We sell drive parts online to small machine builders, and they keep asking for a motor that bolts straight onto the gearheads we already stock. I want a 60 W brushless servo motor with the pinion on its own shaft, position feedback, and a brake that holds the axis when the power fails. Think 10,000 a year and a works cost under 90 euros.

The gearhead fixes the front: an 80 mm square flange, M6 bolts on a 94 mm circle, two 3 mm pins at upper left and lower right seen from the gearhead, each 28.8 mm sideways and 37 mm up or down from the axis, and a 73 mm h7 pilot, 2 mm high. The pinion is right-handed, seven teeth, module 0.5, helix 38 degrees, 6 mm over the tips, and its tip stands 18 mm off the flange face. Behind that face you have 115 mm. Stay inside the 80 mm square except where the cables leave, both on one side. 1.8 kg at most with cables. It's rated 0.2 N m at 3000 rpm, 0.4 N m peak, 4000 rpm top, with a load of 3 kg cm². The brake runs on 24 V, give or take 10%, and must hold rated torque; the held shaft may rock one degree each way. A hard stop puts 0.6 N m on the shaft and 300 N sideways at mid-tooth. Our driver gives 200 V for the phases and wants 500 lines with an index plus three commutation signals, all at 5 V. Air is 0 to 50 °C, and the body should be IP54.

Returns today are mostly gearhead grease inside the motor and cables yanked loose while unpacking, so a cable should take a 50 N pull. We're a motor works with our own winding and assembly benches. We can't grind gear teeth, and we have no ovens for shrink fits.

**Design reasoning**

**Torque inside 115 mm**

The motor, the brake and the feedback must share 115 mm behind the flange, so I start with the stator. The flange allows a stack of 70 mm outside diameter. With a 40 mm bore and 15 mm of length, rated torque asks for a shear in the air gap of 0.2 / (2π × 0.02² × 0.015) = 5.3 kPa, and the peak twice that. Both are modest for a closed motor without a fan. A slimmer rotor would have less inertia, but at a 25 mm bore the same shear needs (40/25)² × 15 = 38 mm of stack. The finished layout is 103.5 mm long, so those extra 23 mm would break the limit.

I choose twelve teeth and ten poles, with one coil on each tooth, because the end turns stay short. Each coil has 75 turns of 0.4 mm wire. I estimate 0.36 N m per ampere, which gives 0.2 / 0.36 = 0.56 A rated and 1.1 A at the peak, and about 120 V between lines at 4000 rpm, under the driver's 200 V. Those figures need a test bench.

The magnets are bought neodymium arcs, bonded to a sintered core between low ribs. At 4000 rpm one magnet pulls outward with 0.0028 × 0.018 × 419² = 9 N on about 100 mm² of glue, or 0.09 MPa where structural glue bears several, so I need no sleeve and can keep the gap at 0.45 mm. Each arc spans 26 degrees, matched to slot mouths of 3.8 mm to keep cogging low. Neither size may change alone.

Thirty laminations of 0.5 mm are stamped and welded into a pack. One glass-filled PBT insulator is moulded over it, so the slots are lined without a joint. There is no oven for shrinking the stack in, so it goes into the housing cold with 0.04 mm of play and retaining compound. A key secures it against turning.

**Castings, pinion and thrust**

An extruded tube with end plates would also make a body, but the flange would be a separate piece, with one more fit between front bearing and stator. At 10,000 a year and under 90 euros apiece I prefer three A380 die castings: front housing, bearing plate and brake housing. The pilot, seal seat, front bearing seat and stator seat then sit in one piece, and little is machined. The body's corners are scooped out for the gearhead bolts. The scoop's wall is 6.5 mm from the bolt's axis, and an M6 cap head needs 5. The shoulders beside the scoops are cored out to keep the walls even.

The 300 N acts 21 mm in front of the front bearing's middle, and the bearings stand 32 mm apart. The front one therefore carries 300 × 53 / 32 = 497 N and the rear one 197 N. A 6001 in front and a 608 behind bear that with plenty to spare: their static ratings are about 2.4 and 1.4 kN. The helix also pushes along the shaft: 0.6 N m at a pitch radius of 2.22 mm is 270 N, and times tan 38° that is 211 N, either way. The 608 takes it, locked by a shoulder and a screwed retainer outside, and by a shoulder and a circlip inside. It is also the bearing nearer the code disc, which has only 0.6 mm of room on each face. The front bearing slides, preloaded by a wave washer.

The pinion is cut on the shaft, since a 6 mm pinion leaves no wall for a bore. The worst section is where the tooth gaps run out, about 7 mm behind mid-tooth, with a round core of 4.1 mm: 300 × 7 / (π × 4.1³ / 32) = 310 MPa. With the thrust and the torque added it comes to about 400 MPa at worst, and quenched and tempered 42CrMo4 yields at 750 or more. Fatigue at the run-out's notch, under repeated stops, is still to be worked out. The teeth stay as hobbed and induction-hardened, because we can't grind them.

**A brake that must let go at 21.6 V**

A permanent-magnet brake would have less play, but its coil has to cancel the magnet, and a supply that swings by 10% eats into that window. I take springs that close and a coil that opens. Three springs of 11.8 N press a floating friction disc between two steel plates. With a friction of 0.3 and a mean radius of 18.25 mm on two faces, it holds 35.4 × 0.3 × 0.01825 × 2 = 0.39 N m.

The gap is 0.2 mm. It comes from a 6 mm spacer, a 3 mm disc and a 2.8 mm armature, and their tolerances add up to ±0.04. I grind the steel pieces and face the disc, so nobody has to shim. The inner pole stands 0.04 mm back so that leftover magnetism can't hold the armature, which a drop-out test has yet to prove. The disc's teeth have 0.08 mm of play at 11 mm radius and the armature 0.1 at 24.5, so the held shaft rocks about 0.7 degrees each way.

I put the brake behind the rear bearing, in a chamber of its own. Between the bearings, its dust would fall straight on the magnets, and it could not come out without pulling the rear bearing.

**Signals away from the phases**

Hall sensors beside the stator could read the rotor directly, but they would bring a 5 V circuit in among the 200 V phases. I put all sensing at the rear, behind a wall with a dust seal. A bought optical head reads a 500-line disc, and three Hall latches on the same board, not in the model yet, are to read a ten-pole ring on the disc's hub. A magnetic encoder would do with fewer pieces, but it would have to interpolate in the stray field of a brake that switches. The latches need only the polarity.

The phase wires are soldered to a ring-shaped board behind the coils and leave under a cap on the front housing. The brake and earth leads share that cable and pass through a window in the bearing plate. The encoder cable leaves under a clamp on the rear cover. Rubber bushes are squeezed round both jackets, to seal them and take the pull. A lip seal behind the pinion keeps the grease out, and an O-ring round the pilot closes the gearhead joint.

**Building and opening it**

The wound stator is bonded in first, then come shaft seal, wave washer and gasket. The rotor arrives with both bearings and the bearing plate on it, and goes in on a guide, since the magnets pull hard. The leads must be threaded through the plate on the way in, which is the fiddliest step. Then follow the hub, the brake unit, the rear housing, the code wheel, the encoder board and the cover. Six screws open the encoder, two at the cable clamp and four at the cover. The brake comes out after the encoder and its housing. The motor cable is soldered inside, so a torn one means a return to the works. I accept that to save a connector.

**Against the brief**

- Gearhead faces and pinion: met, drawn to the given sizes, except that the pin holes still need a fit and a position tolerance.
- Length: met, 103.5 mm of 115. Square: met, only the motor cable's cap and the cables themselves stand outside it, on one side.
- Mass: about 1.5 kg with cables by estimate, to be weighed.
- Torque and speed, with the load of 3 kg cm²: to be tested.
- Heat at 50 °C: to be tested. The open brake's 7 W exceeds the windings' 3 × 0.56² × 2.4 Ω = 2.3 W.
- Hard stop: met for a single stop in the pinion's core and in both bearings; the core's fatigue is open, and the teeth themselves are to be tested.
- Holding: met in torque, 0.39 N m new against 0.2 rated; that the armature drops when the power fails is to be tested. At a worn gap of 0.4 mm the springs still give 32 N, or 0.35 N m.
- Release at 21.6 V: to be tested. This is the weak spot: hot and worn, I estimate 38 N of magnet against those 32 N. If it pulls less, the coil needs thicker wire.
- Rocking: about 0.7 degrees nominal against one; the brake's teeth and notches need width tolerances that keep it there.
- Lines and index: met by the head chosen, 500 lines with A, B and Z at 5 V. Commutation signals: not shown until the latches are chosen and drawn.
- IP54, the seal against grease and the 50 N cable pull: to be tested.
- Cost: not costed, which must be done before tooling. Die castings, sintered core and hub, unground teeth and the bought optical head serve it.

design.py (build123d, millimetres) builds the pieces and their assembly, and ends with product, the parts list, where each made piece names the folder of its shop programs. Its other words: bodies: what moves as one, the first standing still; joins: how the copies of a body hold; joints: a tree, each at 0 in the pose drawn; after: joints that move first; flexible: thin and springy; stops: copies that meet at the end of a range; springs: their two ends; cables: drawn only; order: each copy with the way it comes from, and how far; show: about six seconds of the product at work; stands: false if it is held, hung or bolted down; mounted: what a wall, door or bench holds; in_place: wound, tied or threaded where it sits; yearly: how many are made in a year; spec: the ratings, loads, sizes and flows of such a product; drives: what moves each axis; tools: tool points with their payload; tolerances: datums, sizes and fits that matter, by piece. Part 1 of 3:

FILE: design.py
"""Brushless servo motor, 60 W, 80 mm flange, with pinion shaft, power-off brake and optical encoder."""

import math
from functools import cache

from build123d import *


# The motor's frame: z runs along the shaft from the flange face to the rear, y is up. A name in _Z is such a depth.

# Flange: 80 mm gearhead face, pilot 73 h7, four bolts on a circle of 94
FLANGE = 80
FLANGE_T = 7.5
FLANGE_R = 5
BOLT_CIRCLE = 94
BOLT_HOLE = 6.5
PIN_HOLE = 3
PIN_AT = (28.8, 37)
PILOT_D = 73
PILOT_H = 2
PILOT_RING = (40, 68.4)
PILOT_RING_DEPTH = 0.3
RECESS_D = 18.6
THROAT_D = 15.4
O_RING_CORD = 1.8
O_GROOVE_W, O_GROOVE_DEPTH = 2.3, 1.4

# Body: a square whose corners are scooped out for the bolts
SHOULDER = 24.8
SHOULDER_R = 4.4
SCOOP_LEAN = 14
SCOOP_R = 6.6
BODY_DRAFT = 0.6
STOCK = 0.4  # on faces that are turned
GASKET_T = 0.5
HOUSING_L = 38
PLATE_T = 6
CASE_L = 34.5
PLATE_Z = HOUSING_L + GASKET_T
CASE_Z = PLATE_Z + PLATE_T + GASKET_T
CASE_END_Z = CASE_Z + CASE_L
SEAM_INSET = 0.4
CASE_INSET = 0.1
TIE_AT = (20.5, 34.7)
NOTCH_R = 3.2
NOTCH_DEPTH = 3.1
NOTCH_FLARE = 22
REGISTER_D = 70.5
SPIGOT_D, SPIGOT_BAND = REGISTER_D - 0.02, [-0.01, 0.01]  # g6 in H7
SPIGOT_BORE = 65.6
SPIGOT_H = 2.5
SPIGOT_GAP = 8  # the front spigot stands back from each terminal pin
WEB_T = 3
M3, M3_CLOSE, M3_CLEAR = 3, 3.2, 3.4
SPOT_D, PLATE_SPOT, CASE_SPOT = 6, 0.15, 1.5  # bare seats under the long screws' heads carry the earth from casting to casting
FLUTE_WALL, FLUTE_FLANK, FLUTE_SIDE, FLUTE_DRAFT = 2.8, 13.5, 8.5, 1.3  # the shoulders are cored out
SHOULDER_CORE_D, SHOULDER_CORE_DEPTH = 6.4, 26.5

# Front housing, inside
FRONT_WALL_Z = 2
CHAMBER_D = 68
FRONT_HUB_D = 34
FRONT_HUB_Z = 11.5
RIBS, RIB_T, RIB_H = 8, 2.4, 3
LEAD_SLOT_W = 7
FLUTE_FLOOR_Z, TIE_BOSS_Z, TIE_THREAD, TIE_DRILL = 4.5, 11.5, 6, 7

# Bearings and seals, as bore, outside, width
SEAL = (10, 17, 3)
DUST_SEAL = (6, 12, 2)
FRONT_BEARING = (12, 28, 8)  # 6001 with C3 clearance
REAR_BEARING = (8, 22, 7)  # 608 with C3 clearance
SEAL_Z = -0.6
WAVE_Z, WAVE_H, WAVE_T, WAVE_D = 2.6, 1.4, 0.3, (23, 27.6)
FRONT_BEARING_Z = WAVE_Z + WAVE_H
REAR_BEARING_Z = 36.5
CIRCLIP_Z = REAR_BEARING_Z + REAR_BEARING[2]
CIRCLIP_T, CIRCLIP_GROOVE, CIRCLIP_SLOT = 0.8, 7.6, 0.9  # DIN 471 for a shaft of 8
REAR_HUB_D = 37
REAR_BOSS_D, REAR_BOSS_H = 28, 1
REAR_SHOULDER_D = 19
RETAINER_D, RETAINER_T, RETAINER_CIRCLE = 38, 3, 30
RETAINER_NIP = 0.3  # the bearing stands proud of its hub, so that the retainer clamps even the narrowest
HEAD_SEAT_D, HEAD_SEAT_DEPTH = 6.4, 1

# Stator: twelve teeth, 75 turns of 0.4 wire on each, in star; from the first tooth on they run +U -U -V +V +W -W -U +U +V -V -W +W
# Coils, pins and pads keep 3 of air and of creepage from earthed metal, and no sensor circuit enters this chamber.
TEETH = 12
STATOR_D, STATOR_BORE = 70, 40
STATOR_PLAY = 0.04  # the stack is bonded in cold, and leaves the fluted casting unstrained
KEY_W, KEY_H, KEY_PLAY = 2.6, 1, 0.2
LAMINATIONS, LAMINATION_T = 30, 0.5
WELDS, WELD_GROOVE_D = 4, 2
STACK_Z = 13
STACK = LAMINATIONS * LAMINATION_T
TOOTH_W, SHOE_X, YOKE_X, SLOT_MOUTH = 5, 21.6, 30.3, 3.8
LINER_T, LINER_THIN = 1, 0.85  # at the rear and at the front of a slot
CHEEK_T, CHEEK_W, CHEEK_H = 1.25, (8.4, 12), (3.3, 4.5)  # inner and outer; the outer ones carry the board
INSULATOR_D, INSULATOR_BORE = 66.6, 40.8
POSTS, POST_D, POST_H, POST_CIRCLE = 6, 3.2, 2.7, 62
WRAP_W = 4  # over its post each pin has 1.8 of bare length for three turns of wire, in a notch of the cheek
TERMINAL_D, TERMINAL_L, TERMINAL_PRESS = 1.2, 6.5, 0.1
TERMINAL_Z = STACK_Z + STACK + LINER_T
COIL_BUILD = (2.2, 3.8)  # at the shoe and at the yoke
STATOR_BOARD_D, STATOR_BOARD_T = (46, 66), 1
STATOR_BOARD_Z = TERMINAL_Z + CHEEK_H[1]
TERMINAL_HOLE = 1.4
BOARD_NOTCH = (11, 9)
PHASE_PAD_R, PHASE_PAD_ANGLES = 25.5, (30, 110, 150)  # U, V, W, each over its own coils

# Rotor: ten poles
POLES = 10
AIR_GAP = 0.45
CORE_D, CORE_BORE, CORE_L, CORE_LEAD_IN = 33, 12, 16.5, 0.3
CORE_RIB_W, CORE_RIB_H = 2.8, 0.8
MAGNET_ARC = 26  # matched to the slots' mouths, so that the rotor doesn't cog
GLUE_LINE = 0.05

# Pinion shaft; its teeth stay as hobbed and hardened
PINION_TEETH, MODULE, HELIX, SHIFT, PRESSURE_ANGLE = 7, 0.5, 38, 0.55, 20
PITCH_D = MODULE * PINION_TEETH / math.cos(math.radians(HELIX))
PINION_D = PITCH_D + 2 * MODULE * (1 + SHIFT)
PINION_Z = (-18, -8)
NECK_D, NECK_Z = 8.6, -3
HOB_D, RUN_OUT_W, RUN_OUT_Z, RUN_OUT_ARC = 19, 1, -7, (-11, 36)  # the gaps run out at one width
COLLAR_D = 15
ABUTMENT_D = 11
CODE_SEAT_D, CODE_SEAT_FLAT, CODE_SEAT_PLAY, SHAFT_END_Z = 4, 1.6, 0.01, 95
SHAFT_PRESS = 0.04
BEARING_PRESS = 0.004  # k5

# Brake: 35 N of springs on two faces at a mean radius of 18.3 hold 0.39 N m, twice the rated torque.
# Its gap is 0.2 +-0.04 when new; a hot coil on 21.6 V still lifts it when the gap has worn to 0.4, with 38 N against 32.
BRAKE_D, BRAKE_CIRCLE, BRAKE_BORE = 56, 49, 10
BRAKE_Z = 47.5
BRAKE_PAD_D, BRAKE_PAD_L, BRAKE_LIP_H, BRAKE_SEAT_D = 8, 5, 1.2, 56.3  # three pads, whose lips centre the brake
FIXED_T, DISC_T, ARMATURE_T, BRAKE_GAP = 1.9, 3, 2.8, 0.2
DISC_D, DISC_FACE_D, DISC_RELIEF = 41, 32, 0.3
DISC_Z = BRAKE_Z + FIXED_T
ARMATURE_Z = DISC_Z + DISC_T
MAGNET_Z = ARMATURE_Z + ARMATURE_T + BRAKE_GAP
MAGNET_L = 16
GROOVE_D, GROOVE_DEPTH = (25, 39), 12.5
POLE_RELIEF = 0.04  # the inner pole stands back, so that remanence can't hold the armature when the power fails
LEAD_HOLE = 4
SPACER_D, SPACER_BORE, SPACER_THREAD = 6, 3.2, 6
SPACER_L = MAGNET_Z - DISC_Z
BRAKE_NOTCH = SPACER_D + 0.2  # a spacer or a screw's head passes
SPRING_D, SPRING_WIRE, SPRING_COILS, SPRING_FREE, SPRING_CIRCLE = 4.6, 0.7, 8, 12.5, 47
POCKET_D, POCKET_DEPTH = 5, 10
SPRING_L = POCKET_DEPTH + BRAKE_GAP
HUB_Z, HUB_BORE, HUB_FLAT, HUB_L, HUB_PLAY, HUB_LEAD_IN = 46.5, 7, 3.1, 5.3, 0.08, 0.3
SPLINE_TEETH, SPLINE_D, SPLINE_W, SPLINE_PLAY = 6, (20, 24), 4, 0.08  # the braked shaft rocks 0.7 degrees each way
BOBBIN_L, BOBBIN_T, BOBBIN_PLAY, BOBBIN_FLAT = 11.5, 1, 0.15, 0.5
POTTING_T = 0.8
SCREW_ANGLES, SPACER_ANGLES, SPRING_ANGLES = (30, 150, 270), (90, 210, 330), (0, 120, 240)
WIRE_SLOT_R, WIRE_SLOT_W, WIRE_SLOT_ANGLES = 29.2, 5, (76, 104)  # the earth lug and the brake's plug pass

# Encoder: 500 lines, read at a radius of 11, and three Hall latches under a ten-pole ring on the code disc's hub
WALL_HOLE_D = 9.6
BOARD_T = 1.6
BOARD_POST_D, BOARD_POST_H, BOARD_CIRCLE, BOARD_ANGLES = 8.5, 3, 38.6, (145, 325)
POST_OFFSET = 0.8  # each post stands outside its hole, and runs into the cover's pilot
DOWEL_D, DOWEL_L, DOWEL_PROUD, DOWEL_POST_D, DOWEL_ANGLES = 2.5, 8, 2.5, 7.5, (35, 215)
DOWEL_HOLE = DOWEL_D - 0.02  # reamed under size: only the press keeps the dowels in
PEG_D, PEG_H, PEG_X, PEG_PLAY, DOWEL_SLOT_L = 1.5, 1.4, (2.5, 8.5), 0.05, DOWEL_D + 1
ENCODER_BOARD_D, ENCODER_BOARD_FLAT, ENCODER_BOARD_SLOT = 47, 19, 7
ENCODER_BOARD_Z = CASE_END_Z + BOARD_POST_H
SOCKET_PITCH = 1  # JST SH
SENSOR_RING, SENSOR_Z = (10, 17, 2), 86.1  # the hub stops on the shaft's shoulder at this depth
HALL_R, HALL_ANGLES = 6.8, (-96, 0, 96)  # U, V, W: each 120 electrical degrees past the one before
CODE_DISC_D, CODE_DISC_T, CODE_DISC_PLAY = 25.4, 0.2, 0.02
CODE_HUB_D, CODE_HUB_L, CODE_FLANGE_D, CODE_FLANGE_T, CODE_LEAD_IN = 14, 5.5, 17, 1, 0.3
CODE_DISC_Z = SENSOR_Z + SENSOR_RING[2] + CODE_FLANGE_T
SET_SCREW_L = 4
HEAD_X, HEAD_SIZE, HEAD_GAP = 9.3, (11, 12, 8), 1.4

# Encoder cover
FOAM_T, COVER_FOOT_H, COVER_FOOT_D = 1.5, 1, 6  # four feet stop the squeeze of its gasket at a third
COVER_Z = CASE_END_Z + COVER_FOOT_H
COVER_D, COVER_L, COVER_T, COVER_EDGE_R, COVER_DRAFT = 55.2, 23, 2.2, 2.5, 1
COVER_FLANGE_D, COVER_FLANGE_T, COVER_CIRCLE = 72, 2.5, 62
COVER_PILOT_D, COVER_PILOT_H = (46, 50.2), 2.3
COVER_THREAD, COVER_DRILL = 5.3, 6.3
PAD_W, PAD_Y, PAD_END_Z = 31.8, 29.3, 97.6
INSERT_D, INSERT_L = 4, 5

# Cable cap and clamp
CAP_W, CAP_H, CAP_SIDE_DRAFT, CAP_END_DRAFT, CAP_EDGE_R = 30.8, 10.8, 6, 3, 3
CAP_FRONT, CAP_CREST, CAP_REAR, CAP_NOSE_H = -19.7, -6.5, 7.5, 4.3
CAP_T = 1.8
CAP_SCREW_X, CAP_FLOOR, CAP_POCKET_D = 10.5, 7, 7
CLAMP_L, CLAMP_H, CLAMP_RECESS_D, CLAMP_RECESS_DEPTH = 13.4, 10.5, 11.2, 2
MOTOR_CABLE_D, MOTOR_CABLE_Z = 9, 34.5
ENCODER_CABLE_D, ENCODER_CABLE_Z = 8.2, 90.4
COVER_SLOT_W, COVER_SLOT_FLARE = ENCODER_CABLE_D + 0.4, 20  # open to the rim, so that the cover passes the plugged-in cable
BUSH_WALL, BUSH_TAPER = 1.5, 3
BUSH_SQUEEZE, BUSH_PROUD = 0.2, 1  # on its wall and on its height
MOTOR_BUSH_H, ENCODER_BUSH_H = 9, 7
CORE_OUT_D, CORE_OUT_DEPTH = 2.6, 5

# Plugs: Molex Mini-Fit Jr. receptacles, pitch 4.2
PLUG_PITCH, PLUG_L, PLUG_H, SILO, SILO_L = 4.2, 19.6, 9.6, 3.6, 9.6
CONTACT, CONTACT_L, CONTACT_SUNK = 2, 14, 0.4
LANCE_W, LANCE_H, LANCE_Z = 0.8, 0.35, (-10.5, -7.5)
MOTOR_PLUG_WAYS = [(-1, 1), (0, 1), (1, 1), (0, -1), (1, -1)]
ENCODER_PLUG_WAYS = [(-2, 1), (0, 1), (1, 1), (2, 1), (-2, -1), (-1, -1), (0, -1), (1, -1), (2, -1)]

# Earth: a green core runs from a lug on the rear of the bearing plate through the motor cable to a lug that hangs free
EARTH_LEAD_D = 1.6
LUG_BARREL, LUG_BARREL_L, LUG_RING, LUG_REACH, LUG_T = 3.3, 4.5, 5.5, 9.5, 0.6
LUG_AXIS = LUG_BARREL / 2 - 0.1
EARTH_R, EARTH_ANGLE, EARTH_TURN = 31.2, -15, -94  # beside the brake
EARTH_BOSS_D, EARTH_BOSS_H, EARTH_GAP_W, STAR_WASHER_T = 7, 2.5, 8, 0.4

# Inside: a JST SH plug on the encoder board, and a two-way connector on the back of the brake
SENSOR_WIRE_D, BRAKE_WIRE_D, BRAKE_WIRE_PITCH = 0.8, 1.1, 1.25
SOCKET_MOUTH_Y, SH_TONGUE, SH_GRIP = 18.25, (1.2, 1.4), (2.6, 2)  # tongue and grip as height and length
BRAKE_JOINT_X, BRAKE_JOINT_SIZE, BRAKE_LEAD_R = -16, (4.6, 3.2, 6), 30

# Cable tie, drawn tight round three runs of cable, each as x, y and diameter
TIE_BUNDLE = [(0.5, 4.7, 10.6), (2.6, -4.2, 8.6), (-7.4, -2.6, 10.4)]
TIE_W, TIE_T, TIE_HEAD = 2.5, 0.9, Location((-8.4, 6.6), -48)


def tan(degrees):
    return math.tan(math.radians(degrees))


def polar(radius, degrees):
    return radius * math.cos(math.radians(degrees)), radius * math.sin(math.radians(degrees))


def swung(point, degrees):
    c, s = polar(1, degrees)
    return point[0] * c - point[1] * s, point[0] * s + point[1] * c


QUARTERS = (0, 90, 180, 270)
BOLTS = [polar(BOLT_CIRCLE / 2, 45 + a) for a in QUARTERS]
PINS = [swung(PIN_AT, a) for a in (0, 180)]
PLATE_SCREWS = [swung((-TIE_AT[0], TIE_AT[1]), a) for a in QUARTERS]
CASE_SCREWS = [swung(TIE_AT, a) for a in QUARTERS]
RETAINER_SCREWS = [polar(RETAINER_CIRCLE / 2, a) for a in SPACER_ANGLES]
BRAKE_SCREWS = [polar(BRAKE_CIRCLE / 2, a) for a in SCREW_ANGLES]
SPACERS = [polar(BRAKE_CIRCLE / 2, a) for a in SPACER_ANGLES]
SPRINGS = [polar(SPRING_CIRCLE / 2, a) for a in SPRING_ANGLES]
COVER_SCREWS = [polar(COVER_CIRCLE / 2, 45 + a) for a in QUARTERS]
BOARD_SCREWS = [polar(BOARD_CIRCLE / 2, a) for a in BOARD_ANGLES]
DOWELS = [polar(BOARD_CIRCLE / 2, a) for a in DOWEL_ANGLES]
PEGS = [(HEAD_X + x, 0) for x in PEG_X]
CAP_SCREWS = [(-CAP_SCREW_X, 0), (CAP_SCREW_X, 0)]
EARTH_AT = polar(EARTH_R, EARTH_ANGLE)
HALF_PITCH = 180 / TEETH
TOOTH_ANGLES = [HALF_PITCH * (2 * k + 1) for k in range(TEETH)]
TERMINAL_ANGLES = TOOTH_ANGLES[:: TEETH // POSTS]
TERMINALS = [polar(POST_CIRCLE / 2, a) for a in TERMINAL_ANGLES]
LEAD_HOLE_AT = (0, -sum(GROOVE_D) / 4)
CAP_SEAT_Y = FLANGE / 2 - (MOTOR_CABLE_Z + STOCK) * tan(BODY_DRAFT)


# ---------------------------------------------------------------- sketches


def level(z):
    return Plane.XY.offset(z)


def outline(points, plane=Plane.XY):
    """A polygon; a third number rounds that corner."""
    with BuildSketch(plane) as sketch:
        with BuildLine():
            Polyline(*[p[:2] for p in points], close=True)
        make_face()
        for p in points:
            if len(p) > 2:
                fillet(sketch.vertices().sort_by_distance((p[0], p[1], 0))[0], p[2])
    return sketch.sketch


def section(*points):
    """Half the section of a round piece, as (radius, z)."""
    return outline(points, Plane.XZ)


def ring_section(bore, outside, z0, z1):
    return section((bore / 2, z0), (outside / 2, z0), (outside / 2, z1), (bore / 2, z1))


def circles(places, d, z=0):
    with BuildSketch(level(z)) as sketch:
        with Locations(*places):
            Circle(d / 2)
    return sketch.sketch


def drafted(sketch, amount, angle, end_r=0):
    """A level sketch extruded along z, narrowing by angle; a negative angle widens it. end_r rounds the far end."""
    way = (0, 0, math.copysign(1, amount))
    with BuildPart() as prism:
        for face in sketch.faces():
            with BuildPart() as one:
                extrude(face, amount=abs(amount), dir=way)
                draft([f for f in one.faces() if abs(f.normal_at().Z) < 0.1], Plane(face.center(), z_dir=way), angle)
                if end_r:
                    fillet(one.faces().sort_by(Axis((0, 0, 0), way))[-1].edges(), end_r)
    return prism.part


def body_corners(inset):
    """The corners of the body's section, drawn in by inset."""
    half = FLANGE / 2 - inset
    c, s = polar(1, SCOOP_LEAN)
    wall = SHOULDER * c + FLANGE / 2 * s - inset
    shoulder, scoop = (wall - half * s) / c, wall / (c + s)
    quarter = [(half, shoulder, SHOULDER_R - inset), (scoop, scoop, SCOOP_R + inset), (shoulder, half, SHOULDER_R - inset)]
    return [(*swung(p, a), p[2]) for a in QUARTERS for p in quarter]


def in_shoulders(corners, hand):
    """An outline in every other shoulder; hand is 1 or -1."""
    return [[(*swung((hand * p[0], p[1]), a), *p[2:]) for p in corners[::hand]] for a in QUARTERS]


def notch_corners(hand, root=NOTCH_R):
    """Four notches for screw heads, each open toward its shoulder."""
    half = (90 - NOTCH_FLARE) / 2
    back = polar(-(root + NOTCH_R * (1 / math.sin(math.radians(half)) - 1)), NOTCH_FLARE + half)
    tip = (TIE_AT[0] + back[0], TIE_AT[1] + back[1])
    flank = polar(18, NOTCH_FLARE)
    return in_shoulders([(*tip, NOTCH_R), (tip[0] + flank[0], tip[1] + flank[1]), (tip[0] + flank[0], tip[1] + 18), (tip[0], tip[1] + 18)], hand)


def flute_corners(hand):
    """Four flutes, one in every other shoulder, open toward the bore."""
    half, shoulder = body_corners(FLUTE_WALL)[0][:2]
    low, inside = half - FLUTE_SIDE, half - FLUTE_SIDE - 4
    side = shoulder + FLUTE_SIDE * tan(SCOOP_LEAN)
    return in_shoulders([(side - 4, inside), (side, low, 1.5), (shoulder, half, 2), (FLUTE_FLANK, half, 2.5), (FLUTE_FLANK - 1.5, inside)], hand)


def slot_corners(inset, mouth):
    """A stator slot about the x axis, drawn in by inset, out to the points of its mouth."""
    side = [swung(p, -HALF_PITCH) for p in ((SHOE_X + inset, TOOTH_W / 2 + inset), (YOKE_X - inset, TOOTH_W / 2 + inset))]
    lip = ((SHOE_X + inset - mouth / 2 * polar(1, HALF_PITCH)[1]) / polar(1, HALF_PITCH)[0], -mouth / 2)
    lower = [lip, *side]
    return [*lower, ((YOKE_X - inset) / polar(1, HALF_PITCH)[0], 0), *[(x, -y) for x, y in lower[::-1]]]


def open_slot_corners(inset, mouth):
    inside = STATOR_BORE / 2 - 2
    return [(inside, -mouth / 2), *slot_corners(inset, mouth), (inside, mouth / 2)]


def key_outline(play, z=0):
    """The stator's key, which points down."""
    half, tip = KEY_W / 2 + play, STATOR_D / 2 + KEY_H + play
    return outline([(-half, -tip, 0.4), (half, -tip, 0.4), (half, 4 - tip), (-half, 4 - tip)], level(z))


def lamination_outline():
    """The welds lie sunk in grooves behind four teeth."""
    with BuildSketch() as flat:
        Circle((STATOR_D - STATOR_PLAY) / 2)
        add(key_outline(0))
        Circle(STATOR_BORE / 2, mode=Mode.SUBTRACT)
        with PolarLocations(0, TEETH):
            Polygon(*open_slot_corners(0, SLOT_MOUTH), align=None, mode=Mode.SUBTRACT)
        fillet([v for v in flat.vertices() if SHOE_X < math.hypot(v.X, v.Y) < STATOR_D / 2 - 1], 0.3)
        with PolarLocations(STATOR_D / 2 + WELD_GROOVE_D / 8, WELDS, TOOTH_ANGLES[1]):
            Circle(WELD_GROOVE_D / 2, mode=Mode.SUBTRACT)
    return flat.sketch


def rim_notches(angles):
    """Notches in the brake's rim, round the screws' circle."""
    with BuildSketch() as sketch:
        with PolarLocations(BRAKE_CIRCLE / 2 + 4, len(angles), angles[0]):
            SlotCenterToCenter(8, BRAKE_NOTCH)
    return sketch.sketch


def notched_disc(angles):
    with BuildSketch() as sketch:
        Circle(BRAKE_D / 2)
        add(rim_notches(angles), mode=Mode.SUBTRACT)
        fillet([v for v in sketch.vertices() if math.hypot(v.X, v.Y) > BRAKE_D / 2 - 0.1 and abs(v.Y) > 1], 1)
    return sketch.sketch


def cover_slot(play, plane):
    """The cover's slot about the cable; it runs toward -y to the cover's rim."""
    half, reach = COVER_SLOT_W / 2 + play, ENCODER_CABLE_Z - COVER_Z
    with BuildSketch(plane) as sketch:
        Circle(half)
        Rectangle(2 * half, reach, align=(Align.CENTER, Align.MAX))
    return sketch.sketch


def core_outline():
    """A rib stands between each two magnets."""
    with BuildSketch() as sketch:
        Circle(CORE_D / 2)
        with PolarLocations(CORE_D / 2, POLES, 180 / POLES):
            RectangleRounded(2 * CORE_RIB_H, CORE_RIB_W, 0.4)
    return sketch.sketch


def hub_bore_outline():
    with BuildSketch() as sketch:
        Circle(HUB_BORE / 2)
        with Locations((0, HUB_FLAT)):
            Rectangle(HUB_BORE, HUB_BORE, align=(Align.CENTER, Align.MIN), mode=Mode.SUBTRACT)
    return sketch.sketch


def spline_outline(play):
    with BuildSketch() as sketch:
        Circle(SPLINE_D[0] / 2 + play)
        with PolarLocations(SPLINE_D[1] / 4, SPLINE_TEETH):
            RectangleRounded(SPLINE_D[1] / 2 + 2 * play, SPLINE_W + 2 * play, 0.6 + play)
        roots = [v for v in sketch.vertices() if abs(math.hypot(v.X, v.Y) - SPLINE_D[0] / 2 - play) < 0.01]
        fillet(roots, 0.5 - play)
    return sketch.sketch


def involute_outline(z):
    """The pinion's teeth across the axis."""
    angle = math.atan(tan(PRESSURE_ANGLE) / polar(1, HELIX)[0])
    base, tip, root = PITCH_D / 2 * math.cos(angle), PINION_D / 2, PINION_D / 2 - 2.25 * MODULE
    at_base = (math.pi / 2 + 2 * SHIFT * tan(PRESSURE_ANGLE)) / PINION_TEETH + math.tan(angle) - angle

    def half(r):
        roll = math.acos(min(base / r, 1))
        return math.degrees(at_base - math.tan(roll) + roll)

    radii = [base + (tip - base) * k / 5 for k in range(6)]
    with BuildSketch(level(z)) as sketch:
        with BuildLine():
            for a in (360 * k / PINION_TEETH for k in range(PINION_TEETH)):
                after = a + 360 / PINION_TEETH
                Spline(*[polar(r, a - half(r)) for r in radii])
                ThreePointArc(polar(tip, a - half(tip)), polar(tip, a), polar(tip, a + half(tip)))
                Spline(*[polar(r, a + half(r)) for r in radii])
                ThreePointArc(polar(base, a + half(base)), polar(root, (a + after) / 2), polar(base, after - half(base)))
        make_face()
    return sketch.sketch


# ---------------------------------------------------------------- die castings


@cache
def front_housing_casting():
    pilot, hub, chamber = PILOT_D / 2 + STOCK, FRONT_HUB_D / 2, CHAMBER_D / 2
    seat, seal, rear = FRONT_BEARING[1] / 2 - STOCK, SEAL[1] / 2 - STOCK, HOUSING_L + STOCK
    ring_in, ring_out = (d / 2 for d in PILOT_RING)
    ring_z = PILOT_RING_DEPTH - PILOT_H
    with BuildPart() as casting:
        add(drafted(outline([(*swung((FLANGE / 2, FLANGE / 2), a), FLANGE_R) for a in QUARTERS], level(-STOCK)), FLANGE_T + STOCK, BODY_DRAFT))
        add(drafted(outline(body_corners(0), level(-STOCK)), rear + STOCK, BODY_DRAFT))
        # the pilot, with its sunk ring
        revolve(section((0, -PILOT_H), (ring_in - 0.2, -PILOT_H), (ring_in, ring_z), (ring_out - 0.2, ring_z), (ring_out, -PILOT_H),
                        (pilot - 0.1, -PILOT_H), (pilot, -STOCK), (0, -STOCK)), axis=Axis.Z)
        # shaft recess, seal and bearing seats, bearing hub and stator chamber
        revolve(section((0, -PILOT_H), (RECESS_D / 2, -PILOT_H), (RECESS_D / 2 - 0.1, 0.4 - PILOT_H), (THROAT_D / 2 + 0.1, SEAL_Z - 0.7), (THROAT_D / 2, SEAL_Z + 0.3), (seal - 0.1, SEAL_Z + 0.3),
                        (seal, WAVE_Z + STOCK), (seat - 0.35, WAVE_Z + STOCK, 0.8), (seat + 0.1, FRONT_HUB_Z), (hub, FRONT_HUB_Z, 0.8),
                        (hub + 0.5, FRONT_WALL_Z, 1.5), (chamber - 0.6, FRONT_WALL_Z, 1.5), (chamber, STACK_Z + STOCK),
                        (STATOR_D / 2 - 0.75, STACK_Z + STOCK), (STATOR_D / 2 - 0.1, rear), (0, rear)), axis=Axis.Z, mode=Mode.SUBTRACT)
        # flutes in all eight shoulders; in four of them a cored boss takes a screw of the bearing plate
        for hand in (1, -1):
            for corners in flute_corners(hand):
                add(drafted(outline(corners, level(rear)), FLUTE_FLOOR_Z - rear, FLUTE_DRAFT, 0.6), mode=Mode.SUBTRACT)
        add(drafted(circles(PLATE_SCREWS, 2.5 * M3, FLUTE_FLOOR_Z - 1), TIE_BOSS_Z - FLUTE_FLOOR_Z + 1, 3))
        add(drafted(circles(PLATE_SCREWS, M3 - 0.5, TIE_BOSS_Z), 0.8 - TIE_DRILL, 2.5), mode=Mode.SUBTRACT)
        # ribs from the hub to the lands between the flutes
        flank = [(RIB_T / 2 + 1.3, FRONT_WALL_Z - 1), (RIB_T / 2 + 1.3, FRONT_WALL_Z - 0.05), (RIB_T / 2 + 0.15, FRONT_WALL_Z, 0.8), (RIB_T / 2 - 0.15, FRONT_WALL_Z + RIB_H, 0.6)]
        rib = extrude(outline(flank + [(-p[0], *p[1:]) for p in flank[::-1]], Plane.YZ.offset(hub - 1)), amount=chamber - hub + 2, dir=(1, 0, 0), mode=Mode.PRIVATE)
        with PolarLocations(0, RIBS):
            add(rib)
        add(drafted(key_outline(KEY_PLAY, STACK_Z - STOCK), rear + STOCK - STACK_Z, -BODY_DRAFT), mode=Mode.SUBTRACT)
        # the leads leave through a slot under the cable cap
        slot = LEAD_SLOT_W / 2
        extrude(outline([(-slot + 0.3, MOTOR_CABLE_Z - slot, 2.5), (slot - 0.3, MOTOR_CABLE_Z - slot, 2.5), (slot + 0.2, rear + 1), (-slot - 0.2, rear + 1)],
                        Plane.XZ.offset(-FLANGE / 2)), amount=8, dir=(0, -1, 0), mode=Mode.SUBTRACT)
    return casting.part


def make_front_housing():
    pilot, seat, register = PILOT_D / 2, FRONT_BEARING[1] / 2, REGISTER_D / 2
    stack_end = STACK_Z + STACK
    with BuildPart() as housing:
        add(front_housing_casting())
        # flange face, pilot and the groove for its O-ring
        revolve(section((pilot - 0.4, -PILOT_H), (pilot, 0.4 - PILOT_H), (pilot, O_GROOVE_DEPTH), (pilot + O_GROOVE_W, O_GROOVE_DEPTH),
                        (pilot + O_GROOVE_W, 0), (FLANGE, 0), (FLANGE, -PILOT_H)), axis=Axis.Z, mode=Mode.SUBTRACT)
        # seal seat, bearing seat, stator seat, register and rear face
        revolve(section((0, SEAL_Z), (SEAL[1] / 2, SEAL_Z), (SEAL[1] / 2, WAVE_Z - 0.5), (SEAL[1] / 2 + 0.3, WAVE_Z), (seat, WAVE_Z), (seat, FRONT_HUB_Z - 0.5),
                        (seat + 0.5, FRONT_HUB_Z), (seat + 0.5, STACK_Z), (STATOR_D / 2, STACK_Z), (STATOR_D / 2, stack_end + 0.5), (register, stack_end + 1.5),
                        (register, HOUSING_L - 0.3), (register + 0.3, HOUSING_L), (FLANGE, HOUSING_L), (FLANGE, HOUSING_L + 1), (0, HOUSING_L + 1)),
                axis=Axis.Z, mode=Mode.SUBTRACT)
        extrude(circles(BOLTS, BOLT_HOLE), amount=FLANGE_T, mode=Mode.SUBTRACT)
        extrude(circles(PINS, PIN_HOLE), amount=FLANGE_T, mode=Mode.SUBTRACT)
        extrude(circles(PLATE_SCREWS, M3, TIE_BOSS_Z), amount=-TIE_THREAD, mode=Mode.SUBTRACT)
        extrude(circles(PLATE_SCREWS, M3 - 0.5, TIE_BOSS_Z), amount=-TIE_DRILL, mode=Mode.SUBTRACT)
        with BuildSketch(Plane.XZ.offset(-FLANGE / 2)):
            with Locations(*[(x, MOTOR_CABLE_Z) for x, _ in CAP_SCREWS]):
                Circle(M3 / 2)
        extrude(amount=9, mode=Mode.SUBTRACT)
    return housing.part


PLATE_SEAT = REAR_BEARING_Z - PLATE_Z
PLATE_SHOULDER = CIRCLIP_Z - PLATE_Z
PLATE_PAD = BRAKE_Z - PLATE_Z


@cache
def bearing_plate_casting():
    spigot, bore, hub, seat = SPIGOT_D / 2 + STOCK, SPIGOT_BORE / 2, REAR_HUB_D / 2, REAR_BEARING[1] / 2 - STOCK
    web, rear, nose = PLATE_T - WEB_T, PLATE_T + STOCK, PLATE_SEAT + RETAINER_NIP - STOCK
    with BuildPart() as casting:
        add(drafted(outline(body_corners(SEAM_INSET), level(-STOCK)), rear + STOCK, 1.5))
        for corners in notch_corners(-1):
            add(drafted(outline(corners, level(PLATE_T - NOTCH_DEPTH)), NOTCH_DEPTH + 1, -3), mode=Mode.SUBTRACT)
        extrude(circles([(0, 0)], SPIGOT_BORE + 2, -STOCK), amount=rear + STOCK, mode=Mode.SUBTRACT)
        # web, bearing hub and a spigot on each side
        revolve(section((seat + 0.1, nose), (hub, nose), (hub + 0.5, web, 1.2), (bore - 0.2, web, 0.8), (bore + 0.2, -SPIGOT_H), (spigot - 0.1, -SPIGOT_H),
                        (spigot, -STOCK), (spigot, rear), (spigot - 0.1, PLATE_T + SPIGOT_H), (bore + 0.2, PLATE_T + SPIGOT_H), (bore, PLATE_T, 0.8),
                        (REAR_BOSS_D / 2 + 0.3, PLATE_T), (REAR_BOSS_D / 2, PLATE_T + REAR_BOSS_H), (REAR_SHOULDER_D / 2 + 0.15, PLATE_T + REAR_BOSS_H),
                        (REAR_SHOULDER_D / 2, PLATE_SHOULDER - STOCK), (seat - 0.35, PLATE_SHOULDER - STOCK)), axis=Axis.Z)
        # three pads for the brake, each with a lip outside it
        with BuildSketch(level(PLATE_T), mode=Mode.PRIVATE) as pads:
            with PolarLocations((BRAKE_CIRCLE + BRAKE_PAD_L) / 2, len(SCREW_ANGLES), SCREW_ANGLES[0]):
                SlotCenterToCenter(BRAKE_PAD_L, BRAKE_PAD_D)
        add(drafted(pads.sketch, PLATE_PAD + BRAKE_LIP_H - PLATE_T, 5))
        add(drafted(circles([(0, 0)], BRAKE_SEAT_D - 2 * STOCK, PLATE_PAD + STOCK), BRAKE_LIP_H, -5), mode=Mode.SUBTRACT)
        add(drafted(circles(RETAINER_SCREWS, HEAD_SEAT_D, PLATE_T - HEAD_SEAT_DEPTH), HEAD_SEAT_DEPTH + REAR_BOSS_H, -5), mode=Mode.SUBTRACT)
        # the earth screw has a boss in front, and a gap in the rear spigot for its head
        add(drafted(circles([EARTH_AT], EARTH_BOSS_D, web), -EARTH_BOSS_H, 5))
        gap = [(EARTH_R - 1, -EARTH_GAP_W / 2), (spigot + 0.1, -EARTH_GAP_W / 2), (spigot + 0.1, EARTH_GAP_W / 2), (EARTH_R - 1, EARTH_GAP_W / 2)]
        add(drafted(outline([swung(p, EARTH_ANGLE) for p in gap], level(PLATE_T)), SPIGOT_H, -5), mode=Mode.SUBTRACT)
        # ways for the leads: a slot through the web and a gap in the front spigot
        with BuildSketch(level(web), mode=Mode.PRIVATE) as slot:
            with BuildLine(mode=Mode.PRIVATE) as middle:
                CenterArc((0, 0), WIRE_SLOT_R, WIRE_SLOT_ANGLES[0], WIRE_SLOT_ANGLES[1] - WIRE_SLOT_ANGLES[0])
            SlotArc(middle.edge(), WIRE_SLOT_W)
        add(drafted(slot.sketch, WEB_T + 0.5, -3), mode=Mode.SUBTRACT)
        extrude(outline([(-LEAD_SLOT_W, -STOCK), (-LEAD_SLOT_W - 0.3, -SPIGOT_H), (LEAD_SLOT_W + 0.3, -SPIGOT_H), (LEAD_SLOT_W, -STOCK)], Plane.XZ.offset(-FLANGE / 2)),
                amount=10, dir=(0, -1, 0), mode=Mode.SUBTRACT)
        # and a gap at each terminal pin
        half = SPIGOT_GAP / 2
        pin_gap = extrude(outline([(-half, -STOCK), (-half - 0.3, -SPIGOT_H), (half + 0.3, -SPIGOT_H), (half, -STOCK)], Plane.YZ.offset(bore - 2)), amount=8, dir=(1, 0, 0), mode=Mode.PRIVATE)
        with PolarLocations(0, POSTS, TERMINAL_ANGLES[0]):
            add(pin_gap, mode=Mode.SUBTRACT)
    return casting.part


def make_bearing_plate():
    spigot, seat, nose, top = SPIGOT_D / 2, REAR_BEARING[1] / 2, PLATE_SEAT + RETAINER_NIP, PLATE_T + SPIGOT_H
    with BuildPart() as plate:
        add(bearing_plate_casting())
        # both seam faces with their spigots
        revolve(section((spigot - 0.4, -SPIGOT_H), (spigot, 0.4 - SPIGOT_H), (spigot, 0), (FLANGE, 0), (FLANGE, -SPIGOT_H)), axis=Axis.Z, mode=Mode.SUBTRACT)
        revolve(section((spigot - 0.4, top), (spigot, top - 0.4), (spigot, PLATE_T), (FLANGE, PLATE_T), (FLANGE, top)), axis=Axis.Z, mode=Mode.SUBTRACT)
        # hub face, bearing seat and the brake's seat
        revolve(section((0, nose - 1), (REAR_HUB_D / 2 + 1, nose - 1), (REAR_HUB_D / 2 + 1, nose), (seat + 0.4, nose), (seat, nose + 0.4), (seat, PLATE_SHOULDER),
                        (0, PLATE_SHOULDER)), axis=Axis.Z, mode=Mode.SUBTRACT)
        lip = PLATE_PAD + BRAKE_LIP_H
        revolve(section((0, PLATE_PAD), (BRAKE_SEAT_D / 2, PLATE_PAD), (BRAKE_SEAT_D / 2, lip - 0.4), (BRAKE_SEAT_D / 2 + 0.4, lip), (0, lip)), axis=Axis.Z, mode=Mode.SUBTRACT)
        extrude(circles(PLATE_SCREWS + RETAINER_SCREWS, M3_CLEAR, nose), amount=PLATE_T - nose, mode=Mode.SUBTRACT)
        extrude(circles(PLATE_SCREWS, SPOT_D, PLATE_T - NOTCH_DEPTH), amount=-PLATE_SPOT, mode=Mode.SUBTRACT)
        extrude(circles([*BRAKE_SCREWS, *CASE_SCREWS, EARTH_AT], M3), amount=PLATE_PAD, mode=Mode.SUBTRACT)
    return plate.part


CASE_WALL = CASE_L - WEB_T
CASE_BOSS_H = 5


@cache
def brake_housing_casting():
    mouth, seal, seal_end = REGISTER_D / 2 - STOCK, DUST_SEAL[1] / 2 - STOCK, CASE_WALL + DUST_SEAL[2] - STOCK
    inner, outer = (d / 2 for d in COVER_PILOT_D)
    with BuildPart() as casting:
        add(drafted(outline(body_corners(CASE_INSET), level(-STOCK)), CASE_L + STOCK, BODY_DRAFT))
        for corners in notch_corners(1):
            add(drafted(outline(corners, level(CASE_L - NOTCH_DEPTH)), NOTCH_DEPTH + 1, -3), mode=Mode.SUBTRACT)
        revolve(section((0, -STOCK), (mouth + 0.1, -STOCK), (mouth - 0.85, CASE_WALL, 1.5), (seal + 0.1, CASE_WALL), (seal - 0.05, seal_end), (WALL_HOLE_D / 2, seal_end),
                        (WALL_HOLE_D / 2 + 0.15, CASE_L), (0, CASE_L)), axis=Axis.Z, mode=Mode.SUBTRACT)
        # the long screws run through flutes; the other shoulders, which close the plate's notches, are cored from the rear
        for corners in flute_corners(1):
            add(drafted(outline(corners, level(-STOCK)), STOCK + CASE_WALL - NOTCH_DEPTH - CASE_SPOT, FLUTE_DRAFT, 0.6), mode=Mode.SUBTRACT)
        add(drafted(circles(PLATE_SCREWS, SHOULDER_CORE_D, CASE_L), -SHOULDER_CORE_DEPTH, 1.2, 2), mode=Mode.SUBTRACT)
        # inside bosses for the cover's screws; outside, the cover's pilot and four posts for the encoder board
        add(drafted(circles([polar(COVER_CIRCLE / 2 + 0.8, 45 + a) for a in QUARTERS], 9, CASE_WALL + 0.5), -CASE_BOSS_H - 0.5, 6))
        add(drafted(circles(COVER_SCREWS, M3 - 0.5, CASE_L), 0.8 - COVER_DRILL, 2.5), mode=Mode.SUBTRACT)
        revolve(section((inner - 0.1, CASE_L), (outer, CASE_L), (outer - 0.15, CASE_L + COVER_PILOT_H), (inner + 0.05, CASE_L + COVER_PILOT_H)), axis=Axis.Z)
        for angles, post in ((BOARD_ANGLES, BOARD_POST_D), (DOWEL_ANGLES, DOWEL_POST_D)):
            add(drafted(circles([polar(BOARD_CIRCLE / 2 + POST_OFFSET, a) for a in angles], post, CASE_L), BOARD_POST_H + STOCK, 5))
    return casting.part


def make_brake_housing():
    register = REGISTER_D / 2
    with BuildPart() as housing:
        add(brake_housing_casting())
        revolve(section((0, -1), (FLANGE, -1), (FLANGE, 0), (register + 0.3, 0), (register, 0.3), (register, SPIGOT_H + 0.5), (0, SPIGOT_H + 0.5)),
                axis=Axis.Z, mode=Mode.SUBTRACT)
        # the dust seal's seat, and the tops of the posts
        seal = DUST_SEAL[1] / 2
        revolve(section((0, CASE_WALL), (seal + 0.3, CASE_WALL), (seal, CASE_WALL + 0.3), (seal, CASE_WALL + DUST_SEAL[2]), (0, CASE_WALL + DUST_SEAL[2])), axis=Axis.Z, mode=Mode.SUBTRACT)
        extrude(circles([(0, 0)], COVER_CIRCLE, CASE_L + BOARD_POST_H), amount=1, mode=Mode.SUBTRACT)
        extrude(circles(DOWELS, DOWEL_HOLE, CASE_WALL), amount=WEB_T + BOARD_POST_H, mode=Mode.SUBTRACT)
        extrude(circles(CASE_SCREWS, M3_CLEAR), amount=CASE_L, mode=Mode.SUBTRACT)
        extrude(circles(CASE_SCREWS, SPOT_D, CASE_L - NOTCH_DEPTH), amount=-CASE_SPOT, mode=Mode.SUBTRACT)
        extrude(circles(COVER_SCREWS, M3, CASE_L), amount=-COVER_THREAD, mode=Mode.SUBTRACT)
        extrude(circles(COVER_SCREWS, M3 - 0.5, CASE_L), amount=-COVER_DRILL, mode=Mode.SUBTRACT)
        extrude(circles(BOARD_SCREWS, M3, CASE_WALL), amount=WEB_T + BOARD_POST_H, mode=Mode.SUBTRACT)
    return housing.part


# ---------------------------------------------------------------- gaskets

GASKET_BORE = REGISTER_D + 0.2
GASKET_NOTCH = 1.7  # the rear gasket's notches stop short, to keep its web


def make_front_gasket():
    with BuildPart() as gasket:
        extrude(outline(body_corners(SEAM_INSET)), amount=GASKET_T, dir=(0, 0, 1))
        extrude(circles([(0, 0)], GASKET_BORE), amount=GASKET_T, mode=Mode.SUBTRACT)
        extrude(circles(PLATE_SCREWS + CASE_SCREWS, M3_CLEAR), amount=GASKET_T, mode=Mode.SUBTRACT)
    return gasket.part


def make_rear_gasket():
    with BuildPart() as gasket:
        extrude(outline(body_corners(SEAM_INSET)), amount=GASKET_T, dir=(0, 0, 1))
        for corners in notch_corners(-1, GASKET_NOTCH):
            extrude(outline(corners), amount=GASKET_T, dir=(0, 0, 1), mode=Mode.SUBTRACT)
        extrude(circles([(0, 0)], GASKET_BORE), amount=GASKET_T, mode=Mode.SUBTRACT)
        extrude(circles(CASE_SCREWS, M3_CLEAR), amount=GASKET_T, mode=Mode.SUBTRACT)
    return gasket.part


def make_cover_gasket():
    """Drawn as free."""
    with BuildPart() as gasket:
        with BuildSketch():
            Circle(COVER_FLANGE_D / 2)
            Circle(COVER_D / 2 - COVER_T, mode=Mode.SUBTRACT)
            with Locations(*COVER_SCREWS):
                Circle(COVER_FOOT_D / 2 + 0.2, mode=Mode.SUBTRACT)
        extrude(amount=FOAM_T)
    return gasket.part


# ---------------------------------------------------------------- stator


def make_stator_lamination():
    with BuildPart() as lamination:
        extrude(lamination_outline(), amount=LAMINATION_T)
    return lamination.part


def winding_room():
    """What is left open of one slot and its mouth; it narrows toward the rear."""
    with BuildPart() as room:
        for z, liner in ((-LINER_T, LINER_THIN), (STACK + LINER_T, LINER_T)):
            add(outline(open_slot_corners(liner, SLOT_MOUTH - 2 * liner), level(z)))
        loft(ruled=True)
    return room.part

def make_slot_insulator():
    """Moulded over the welded stack in one piece: it covers both ends, and lines each slot and its mouth without a joint."""
    bore, rim, rear = INSULATOR_BORE / 2, INSULATOR_D / 2, STACK + LINER_T
    room = winding_room()
    with BuildPart() as insulator:
        revolve(section((bore + 0.15, -LINER_T), (rim, -LINER_T), (rim, rear), (bore, rear), (bore, STACK)), axis=Axis.Z)
        extrude(lamination_outline(), amount=STACK, mode=Mode.SUBTRACT)
        with PolarLocations(0, TEETH):
            add(room, mode=Mode.SUBTRACT)
        # at each end of a tooth two cheeks hold its coil
        for x, w, h in zip((SHOE_X + LINER_THIN - CHEEK_T / 2, YOKE_X - LINER_THIN + CHEEK_T / 2), CHEEK_W, CHEEK_H):
            for z, way in ((-LINER_T, -1), (rear, 1)):
                with BuildSketch(level(z), mode=Mode.PRIVATE) as cheeks:
                    with PolarLocations(x, TEETH, HALF_PITCH):
                        Rectangle(CHEEK_T, w)
                add(drafted(cheeks.sketch, way * h, 1))
        # six posts for the terminal pins, with room over them for the wire's wraps
        extrude(circles(TERMINALS, POST_D, rear), amount=POST_H, taper=1)
        with BuildSketch(level(rear + POST_H)):
            with PolarLocations(POST_CIRCLE / 2, POSTS, TERMINAL_ANGLES[0]):
                Rectangle(WRAP_W, WRAP_W)
        extrude(amount=POST_H, mode=Mode.SUBTRACT)
        extrude(circles(TERMINALS, TERMINAL_D - TERMINAL_PRESS, rear), amount=POST_H, mode=Mode.SUBTRACT)
    return insulator.part


def make_stator_coil():
    wide, high = TOOTH_W + 2 * LINER_T, STACK + 2 * LINER_T
    ends = (SHOE_X + LINER_T, YOKE_X - LINER_T)
    with BuildPart() as coil:
        for x, build in zip(ends, COIL_BUILD):
            with BuildSketch(Plane.YZ.offset(x)):
                RectangleRounded(wide + 2 * build, high + 2 * build, build + 0.5)
        loft()
        Box(2 * YOKE_X, wide, high, mode=Mode.SUBTRACT)
    return coil.part


def make_terminal_pin():
    with BuildPart() as pin:
        Cylinder(TERMINAL_D / 2, TERMINAL_L, align=(Align.CENTER, Align.CENTER, Align.MIN))
        chamfer(pin.edges().filter_by(GeomType.CIRCLE), 0.2)
    return pin.part


def make_stator_board():
    with BuildPart() as board:
        with BuildSketch():
            Circle(STATOR_BOARD_D[1] / 2)
            Circle(STATOR_BOARD_D[0] / 2, mode=Mode.SUBTRACT)
            with Locations((0, STATOR_BOARD_D[1] / 2)):  # room for the cores of the motor cable
                RectangleRounded(*BOARD_NOTCH, 1.5, mode=Mode.SUBTRACT)
            with Locations(*TERMINALS):
                Circle(TERMINAL_HOLE / 2, mode=Mode.SUBTRACT)
        extrude(amount=STATOR_BOARD_T)
    return board.part


# ---------------------------------------------------------------- rotor


def shaft_steps():
    """The shaft behind the pinion, as (diameter, from, to)."""
    collar = FRONT_BEARING_Z + FRONT_BEARING[2]
    return {
        "seal": (SEAL[0], NECK_Z + 1.5, FRONT_BEARING_Z - 0.8),
        "front bearing": (FRONT_BEARING[0] + BEARING_PRESS, FRONT_BEARING_Z - 0.8, collar),
        "collar": (COLLAR_D, collar, STACK_Z),
        "core": (CORE_BORE + SHAFT_PRESS, STACK_Z, STACK_Z + CORE_L),
        "abutment": (ABUTMENT_D, STACK_Z + CORE_L, REAR_BEARING_Z),
        "rear bearing": (REAR_BEARING[0] + BEARING_PRESS, REAR_BEARING_Z, HUB_Z),
        "brake hub": (HUB_BORE - HUB_PLAY, HUB_Z, HUB_Z + HUB_L + 0.5),
        "dust seal": (DUST_SEAL[0], HUB_Z + HUB_L + 0.5, SENSOR_Z),
        "code wheel": (CODE_SEAT_D - CODE_SEAT_PLAY, SENSOR_Z, SHAFT_END_Z),
    }


def shaft_profile(grind=0):
    """(radius, z) from the pinion's tip to the rear end; grind is stock on the seats. The front bearing's seat starts with a lead-in, those behind it end with one."""
    points = [(PINION_D / 2 - 0.5, PINION_Z[0]), (PINION_D / 2, PINION_Z[0] + 0.5), (PINION_D / 2, PINION_Z[1]), (NECK_D / 2, NECK_Z)]
    for name, (d, start, end) in shaft_steps().items():
        r = d / 2 + (0 if name in ("collar", "abutment") else grind)
        if name in ("seal", "collar"):
            points += [(r, start), (r, end)]
        elif name == "front bearing":
            points += [(r - 0.3, start), (r, start + 0.6), (r, end)]
        else:
            points += [(r, start), (r, end - 0.5), (r - (0.3 if name in ("dust seal", "code wheel") else 0.2), end)]
    return points


# The flats for the brake hub and for the set screw, as height, from and to
SHAFT_FLATS = [(HUB_FLAT - HUB_PLAY / 2, *shaft_steps()["brake hub"][1:]), (CODE_SEAT_FLAT, CODE_DISC_Z, SHAFT_END_Z)]


def twist(z):
    return math.degrees((z - PINION_Z[0]) * tan(HELIX) / (PITCH_D / 2))


RUN_OUT_FLOOR = PINION_D / 2 - 2.25 * MODULE + 0.1
RUN_OUT_ANGLES = [twist(RUN_OUT_Z) + 360 * (k + 0.5) / PINION_TEETH for k in range(PINION_TEETH)]


def gap_run_out():
    """A tooth gap rises out of the neck on the hob's radius; x is radial, z runs along the gap."""
    hob = Axis((RUN_OUT_FLOOR + HOB_D / 2, 0, 0), (0, 1, 0))
    with BuildSketch() as flute:
        with Locations((RUN_OUT_FLOOR, 0)):
            SlotOverall(NECK_D / 2, RUN_OUT_W, align=(Align.MIN, Align.CENTER))
    with BuildPart() as groove:
        revolve(flute.sketch.rotate(hob, RUN_OUT_ARC[0]), axis=hob, revolution_arc=RUN_OUT_ARC[1] - RUN_OUT_ARC[0])
    return groove.part


def make_pinion_shaft():
    face = PINION_Z[1] - PINION_Z[0]
    groove = gap_run_out()
    with BuildPart() as shaft:
        revolve(section((0, PINION_Z[0]), *shaft_profile(), (0, SHAFT_END_Z)), axis=Axis.Z)
        revolve(ring_section(CIRCLIP_GROOVE, ABUTMENT_D, CIRCLIP_Z, CIRCLIP_Z + CIRCLIP_SLOT), axis=Axis.Z, mode=Mode.SUBTRACT)
        for high, start, end in SHAFT_FLATS:
            with Locations((0, high, start)):
                Box(HUB_BORE, HUB_BORE, end - start, align=(Align.CENTER, Align.MIN, Align.MIN), mode=Mode.SUBTRACT)
        # seven right-handed helical teeth, whose gaps run out into the neck
        teeth = Solid.extrude_linear_with_rotation(involute_outline(PINION_Z[0]).face(), (0, 0, PINION_Z[0]), (0, 0, face), twist(PINION_Z[1]))
        extrude(circles([(0, 0)], 2 * PINION_D, PINION_Z[0]), amount=face, mode=Mode.SUBTRACT)
        add(teeth)
        revolve(section((PINION_D / 2 - 1.5, PINION_Z[0] - 1), (PINION_D, PINION_Z[0] - 1), (PINION_D / 2 + 1, PINION_Z[0] + 1.5)), axis=Axis.Z, mode=Mode.SUBTRACT)
        with Locations(*[Pos(0, 0, RUN_OUT_Z) * Rot(0, 0, a) * Rot(-HELIX, 0, 0) for a in RUN_OUT_ANGLES]):
            add(groove, mode=Mode.SUBTRACT)
    return shaft.part


def make_rotor_core():
    with BuildPart() as core:
        extrude(core_outline(), amount=CORE_L)
        revolve(section((0, 0), (CORE_BORE / 2 + CORE_LEAD_IN, 0), (CORE_BORE / 2, CORE_LEAD_IN), (CORE_BORE / 2, CORE_L), (0, CORE_L)), axis=Axis.Z, mode=Mode.SUBTRACT)
    return core.part


def make_rotor_magnet():
    with BuildPart() as magnet:
        revolve(ring_section(CORE_D + 2 * GLUE_LINE, STATOR_BORE - 2 * AIR_GAP, 0, STACK), axis=Axis.Z, revolution_arc=MAGNET_ARC)
        fillet(magnet.edges().filter_by(Axis.Z), 0.4)
    return magnet.part


def make_bearing_retainer():
    with BuildPart() as retainer:
        with BuildSketch():
            Circle(RETAINER_D / 2)
            Circle(REAR_SHOULDER_D / 2, mode=Mode.SUBTRACT)
            with Locations(*RETAINER_SCREWS):
                Circle(M3 / 2, mode=Mode.SUBTRACT)
        extrude(amount=RETAINER_T)
    return retainer.part


# ---------------------------------------------------------------- brake


def make_brake_hub():
    with BuildPart() as hub:
        extrude(spline_outline(0), amount=HUB_L)
        extrude(hub_bore_outline(), amount=HUB_L, mode=Mode.SUBTRACT)
        tip = SPLINE_D[1] / 2  # the teeth have a lead-in for the friction disc
        revolve(section((tip - 0.3 - 2 * HUB_LEAD_IN, HUB_L), (tip - 0.3, HUB_L - HUB_LEAD_IN), (tip + 1, HUB_L - HUB_LEAD_IN), (tip + 1, HUB_L)), axis=Axis.Z, mode=Mode.SUBTRACT)
    return hub.part


def make_fixed_plate():
    with BuildPart() as plate:
        with BuildSketch():
            Circle(BRAKE_D / 2)
            Circle(DISC_FACE_D / 2 - 2, mode=Mode.SUBTRACT)
            with Locations(*BRAKE_SCREWS, *SPACERS):
                Circle(M3_CLEAR / 2, mode=Mode.SUBTRACT)
        extrude(amount=FIXED_T)
    return plate.part


def make_friction_disc():
    face = DISC_FACE_D / 2
    with BuildPart() as disc:
        revolve(section((0, DISC_RELIEF), (face - 1, DISC_RELIEF), (face, 0), (DISC_D / 2, 0), (DISC_D / 2, DISC_T), (face, DISC_T),
                        (face - 1, DISC_T - DISC_RELIEF), (0, DISC_T - DISC_RELIEF)), axis=Axis.Z)
        extrude(spline_outline(SPLINE_PLAY), amount=DISC_T, mode=Mode.SUBTRACT)
    return disc.part


def make_brake_armature():
    """Six like notches: three ride on the spacers, three pass the brake's screws."""
    with BuildPart() as armature:
        extrude(notched_disc(sorted(SCREW_ANGLES + SPACER_ANGLES)), amount=ARMATURE_T)
        extrude(circles([(0, 0)], BRAKE_BORE), amount=ARMATURE_T, mode=Mode.SUBTRACT)
    return armature.part


def make_brake_spacer():
    with BuildPart() as spacer:
        revolve(ring_section(SPACER_BORE, SPACER_D, 0, SPACER_L), axis=Axis.Z)
    return spacer.part


def make_brake_spring():
    with BuildPart() as spring:
        revolve(ring_section(SPRING_D - 2 * SPRING_WIRE, SPRING_D, 0, SPRING_L), axis=Axis.Z)
    return spring.part


def make_brake_magnet_body():
    with BuildPart() as body:
        extrude(notched_disc(SCREW_ANGLES), amount=MAGNET_L)
        revolve(section((BRAKE_D / 2 + 1, MAGNET_L - 0.5), (BRAKE_D / 2 - 0.25, MAGNET_L - 0.5), (BRAKE_D / 2 - 1, MAGNET_L), (BRAKE_D / 2 + 1, MAGNET_L)), axis=Axis.Z, mode=Mode.SUBTRACT)
        extrude(circles([(0, 0)], BRAKE_BORE), amount=MAGNET_L, mode=Mode.SUBTRACT)
        revolve(ring_section(*GROOVE_D, 0, GROOVE_DEPTH), axis=Axis.Z, mode=Mode.SUBTRACT)
        extrude(circles([(0, 0)], GROOVE_D[0]), amount=POLE_RELIEF, mode=Mode.SUBTRACT)
        extrude(circles(SPRINGS, POCKET_D), amount=POCKET_DEPTH, mode=Mode.SUBTRACT)
        extrude(circles(SPACERS, M3 - 0.5), amount=MAGNET_L, mode=Mode.SUBTRACT)
        extrude(circles(SPACERS, M3), amount=SPACER_THREAD, mode=Mode.SUBTRACT)
        extrude(circles([LEAD_HOLE_AT], LEAD_HOLE), amount=MAGNET_L, mode=Mode.SUBTRACT)
    return body.part


BOBBIN_R = (GROOVE_D[0] / 2 + BOBBIN_PLAY, GROOVE_D[1] / 2 - BOBBIN_PLAY)
BOBBIN_BARREL = BOBBIN_R[0] + BOBBIN_T + 0.1
BOBBIN_ROOT = BOBBIN_T + 0.15


def make_brake_bobbin():
    bore, rim = BOBBIN_R
    with BuildPart() as bobbin:
        revolve(section((bore + 0.1, 0), (rim, 0), (rim, BOBBIN_T), (BOBBIN_BARREL, BOBBIN_ROOT), (BOBBIN_BARREL, BOBBIN_L - BOBBIN_ROOT),
                        (rim, BOBBIN_L - BOBBIN_T), (rim, BOBBIN_L), (bore, BOBBIN_L)), axis=Axis.Z)
        with BuildSketch(level(BOBBIN_L)):  # the leads leave through a slot in the rear flange
            with Locations((0, rim)):
                SlotOverall(2 * (rim - BOBBIN_BARREL) - 1, LEAD_HOLE - 1, rotation=90)
        extrude(amount=-2 * BOBBIN_T, mode=Mode.SUBTRACT)
        split(bisect_by=Plane.YZ.offset(rim - BOBBIN_FLAT), keep=Keep.BOTTOM)  # a flat sinks the gate
    return bobbin.part


def make_brake_coil():
    with BuildPart() as coil:
        revolve(ring_section(2 * BOBBIN_BARREL, 2 * (BOBBIN_R[1] - BOBBIN_FLAT), BOBBIN_ROOT, BOBBIN_L - BOBBIN_ROOT), axis=Axis.Z)
    return coil.part


def make_potting():
    # only the layer that closes the groove; the resin also runs round the coil
    with BuildPart() as resin:
        revolve(ring_section(*GROOVE_D, 0, POTTING_T), axis=Axis.Z)
    return resin.part


# ---------------------------------------------------------------- encoder


def make_code_disc_hub():
    """The code disc lies behind its flange, the sensor magnet before it; its front face stops on the shaft's shoulder."""
    boss, flange, bore, spigot = CODE_HUB_D / 2, CODE_FLANGE_D / 2, CODE_SEAT_D / 2, SENSOR_RING[0] / 2 - GLUE_LINE
    front, lead = SENSOR_Z - CODE_DISC_Z, CODE_LEAD_IN
    with BuildPart() as hub:
        revolve(section((bore, front + lead), (bore + lead, front), (spigot - lead, front), (spigot, front + lead), (spigot, -CODE_FLANGE_T), (flange, -CODE_FLANGE_T), (flange, 0),
                        (boss, 0), (boss, CODE_HUB_L - lead), (boss - lead, CODE_HUB_L), (bore, CODE_HUB_L)), axis=Axis.Z)
        with BuildSketch(Plane.XZ):
            with Locations((0, CODE_HUB_L / 2)):
                Circle(M3 / 2)
        extrude(amount=-flange, mode=Mode.SUBTRACT)
    return hub.part


def make_code_disc():
    # its 500 etched slits and the index are left undrawn
    with BuildPart() as disc:
        revolve(ring_section(CODE_HUB_D + CODE_DISC_PLAY, CODE_DISC_D, 0, CODE_DISC_T), axis=Axis.Z)
    return disc.part


def make_sensor_magnet():
    with BuildPart() as magnet:
        revolve(ring_section(*SENSOR_RING[:2], 0, SENSOR_RING[2]), axis=Axis.Z)
    return magnet.part


def make_optical_head():
    middle = CODE_DISC_Z + CODE_DISC_T / 2 - ENCODER_BOARD_Z - BOARD_T
    with BuildPart() as head:
        Box(*HEAD_SIZE, align=(Align.MIN, Align.CENTER, Align.MIN))
        fillet(head.edges().filter_by(Axis.Z), 1)
        with Locations((0, 0, middle)):  # the fork, with the emitter behind the disc and the receiver before it
            Box(CODE_DISC_D / 2 + 1.5 - HEAD_X, HEAD_SIZE[1], HEAD_GAP, align=(Align.MIN, Align.CENTER, Align.CENTER), mode=Mode.SUBTRACT)
        extrude(circles([(x, 0) for x in PEG_X], PEG_D), amount=-PEG_H)  # two guide pegs
    return head.part
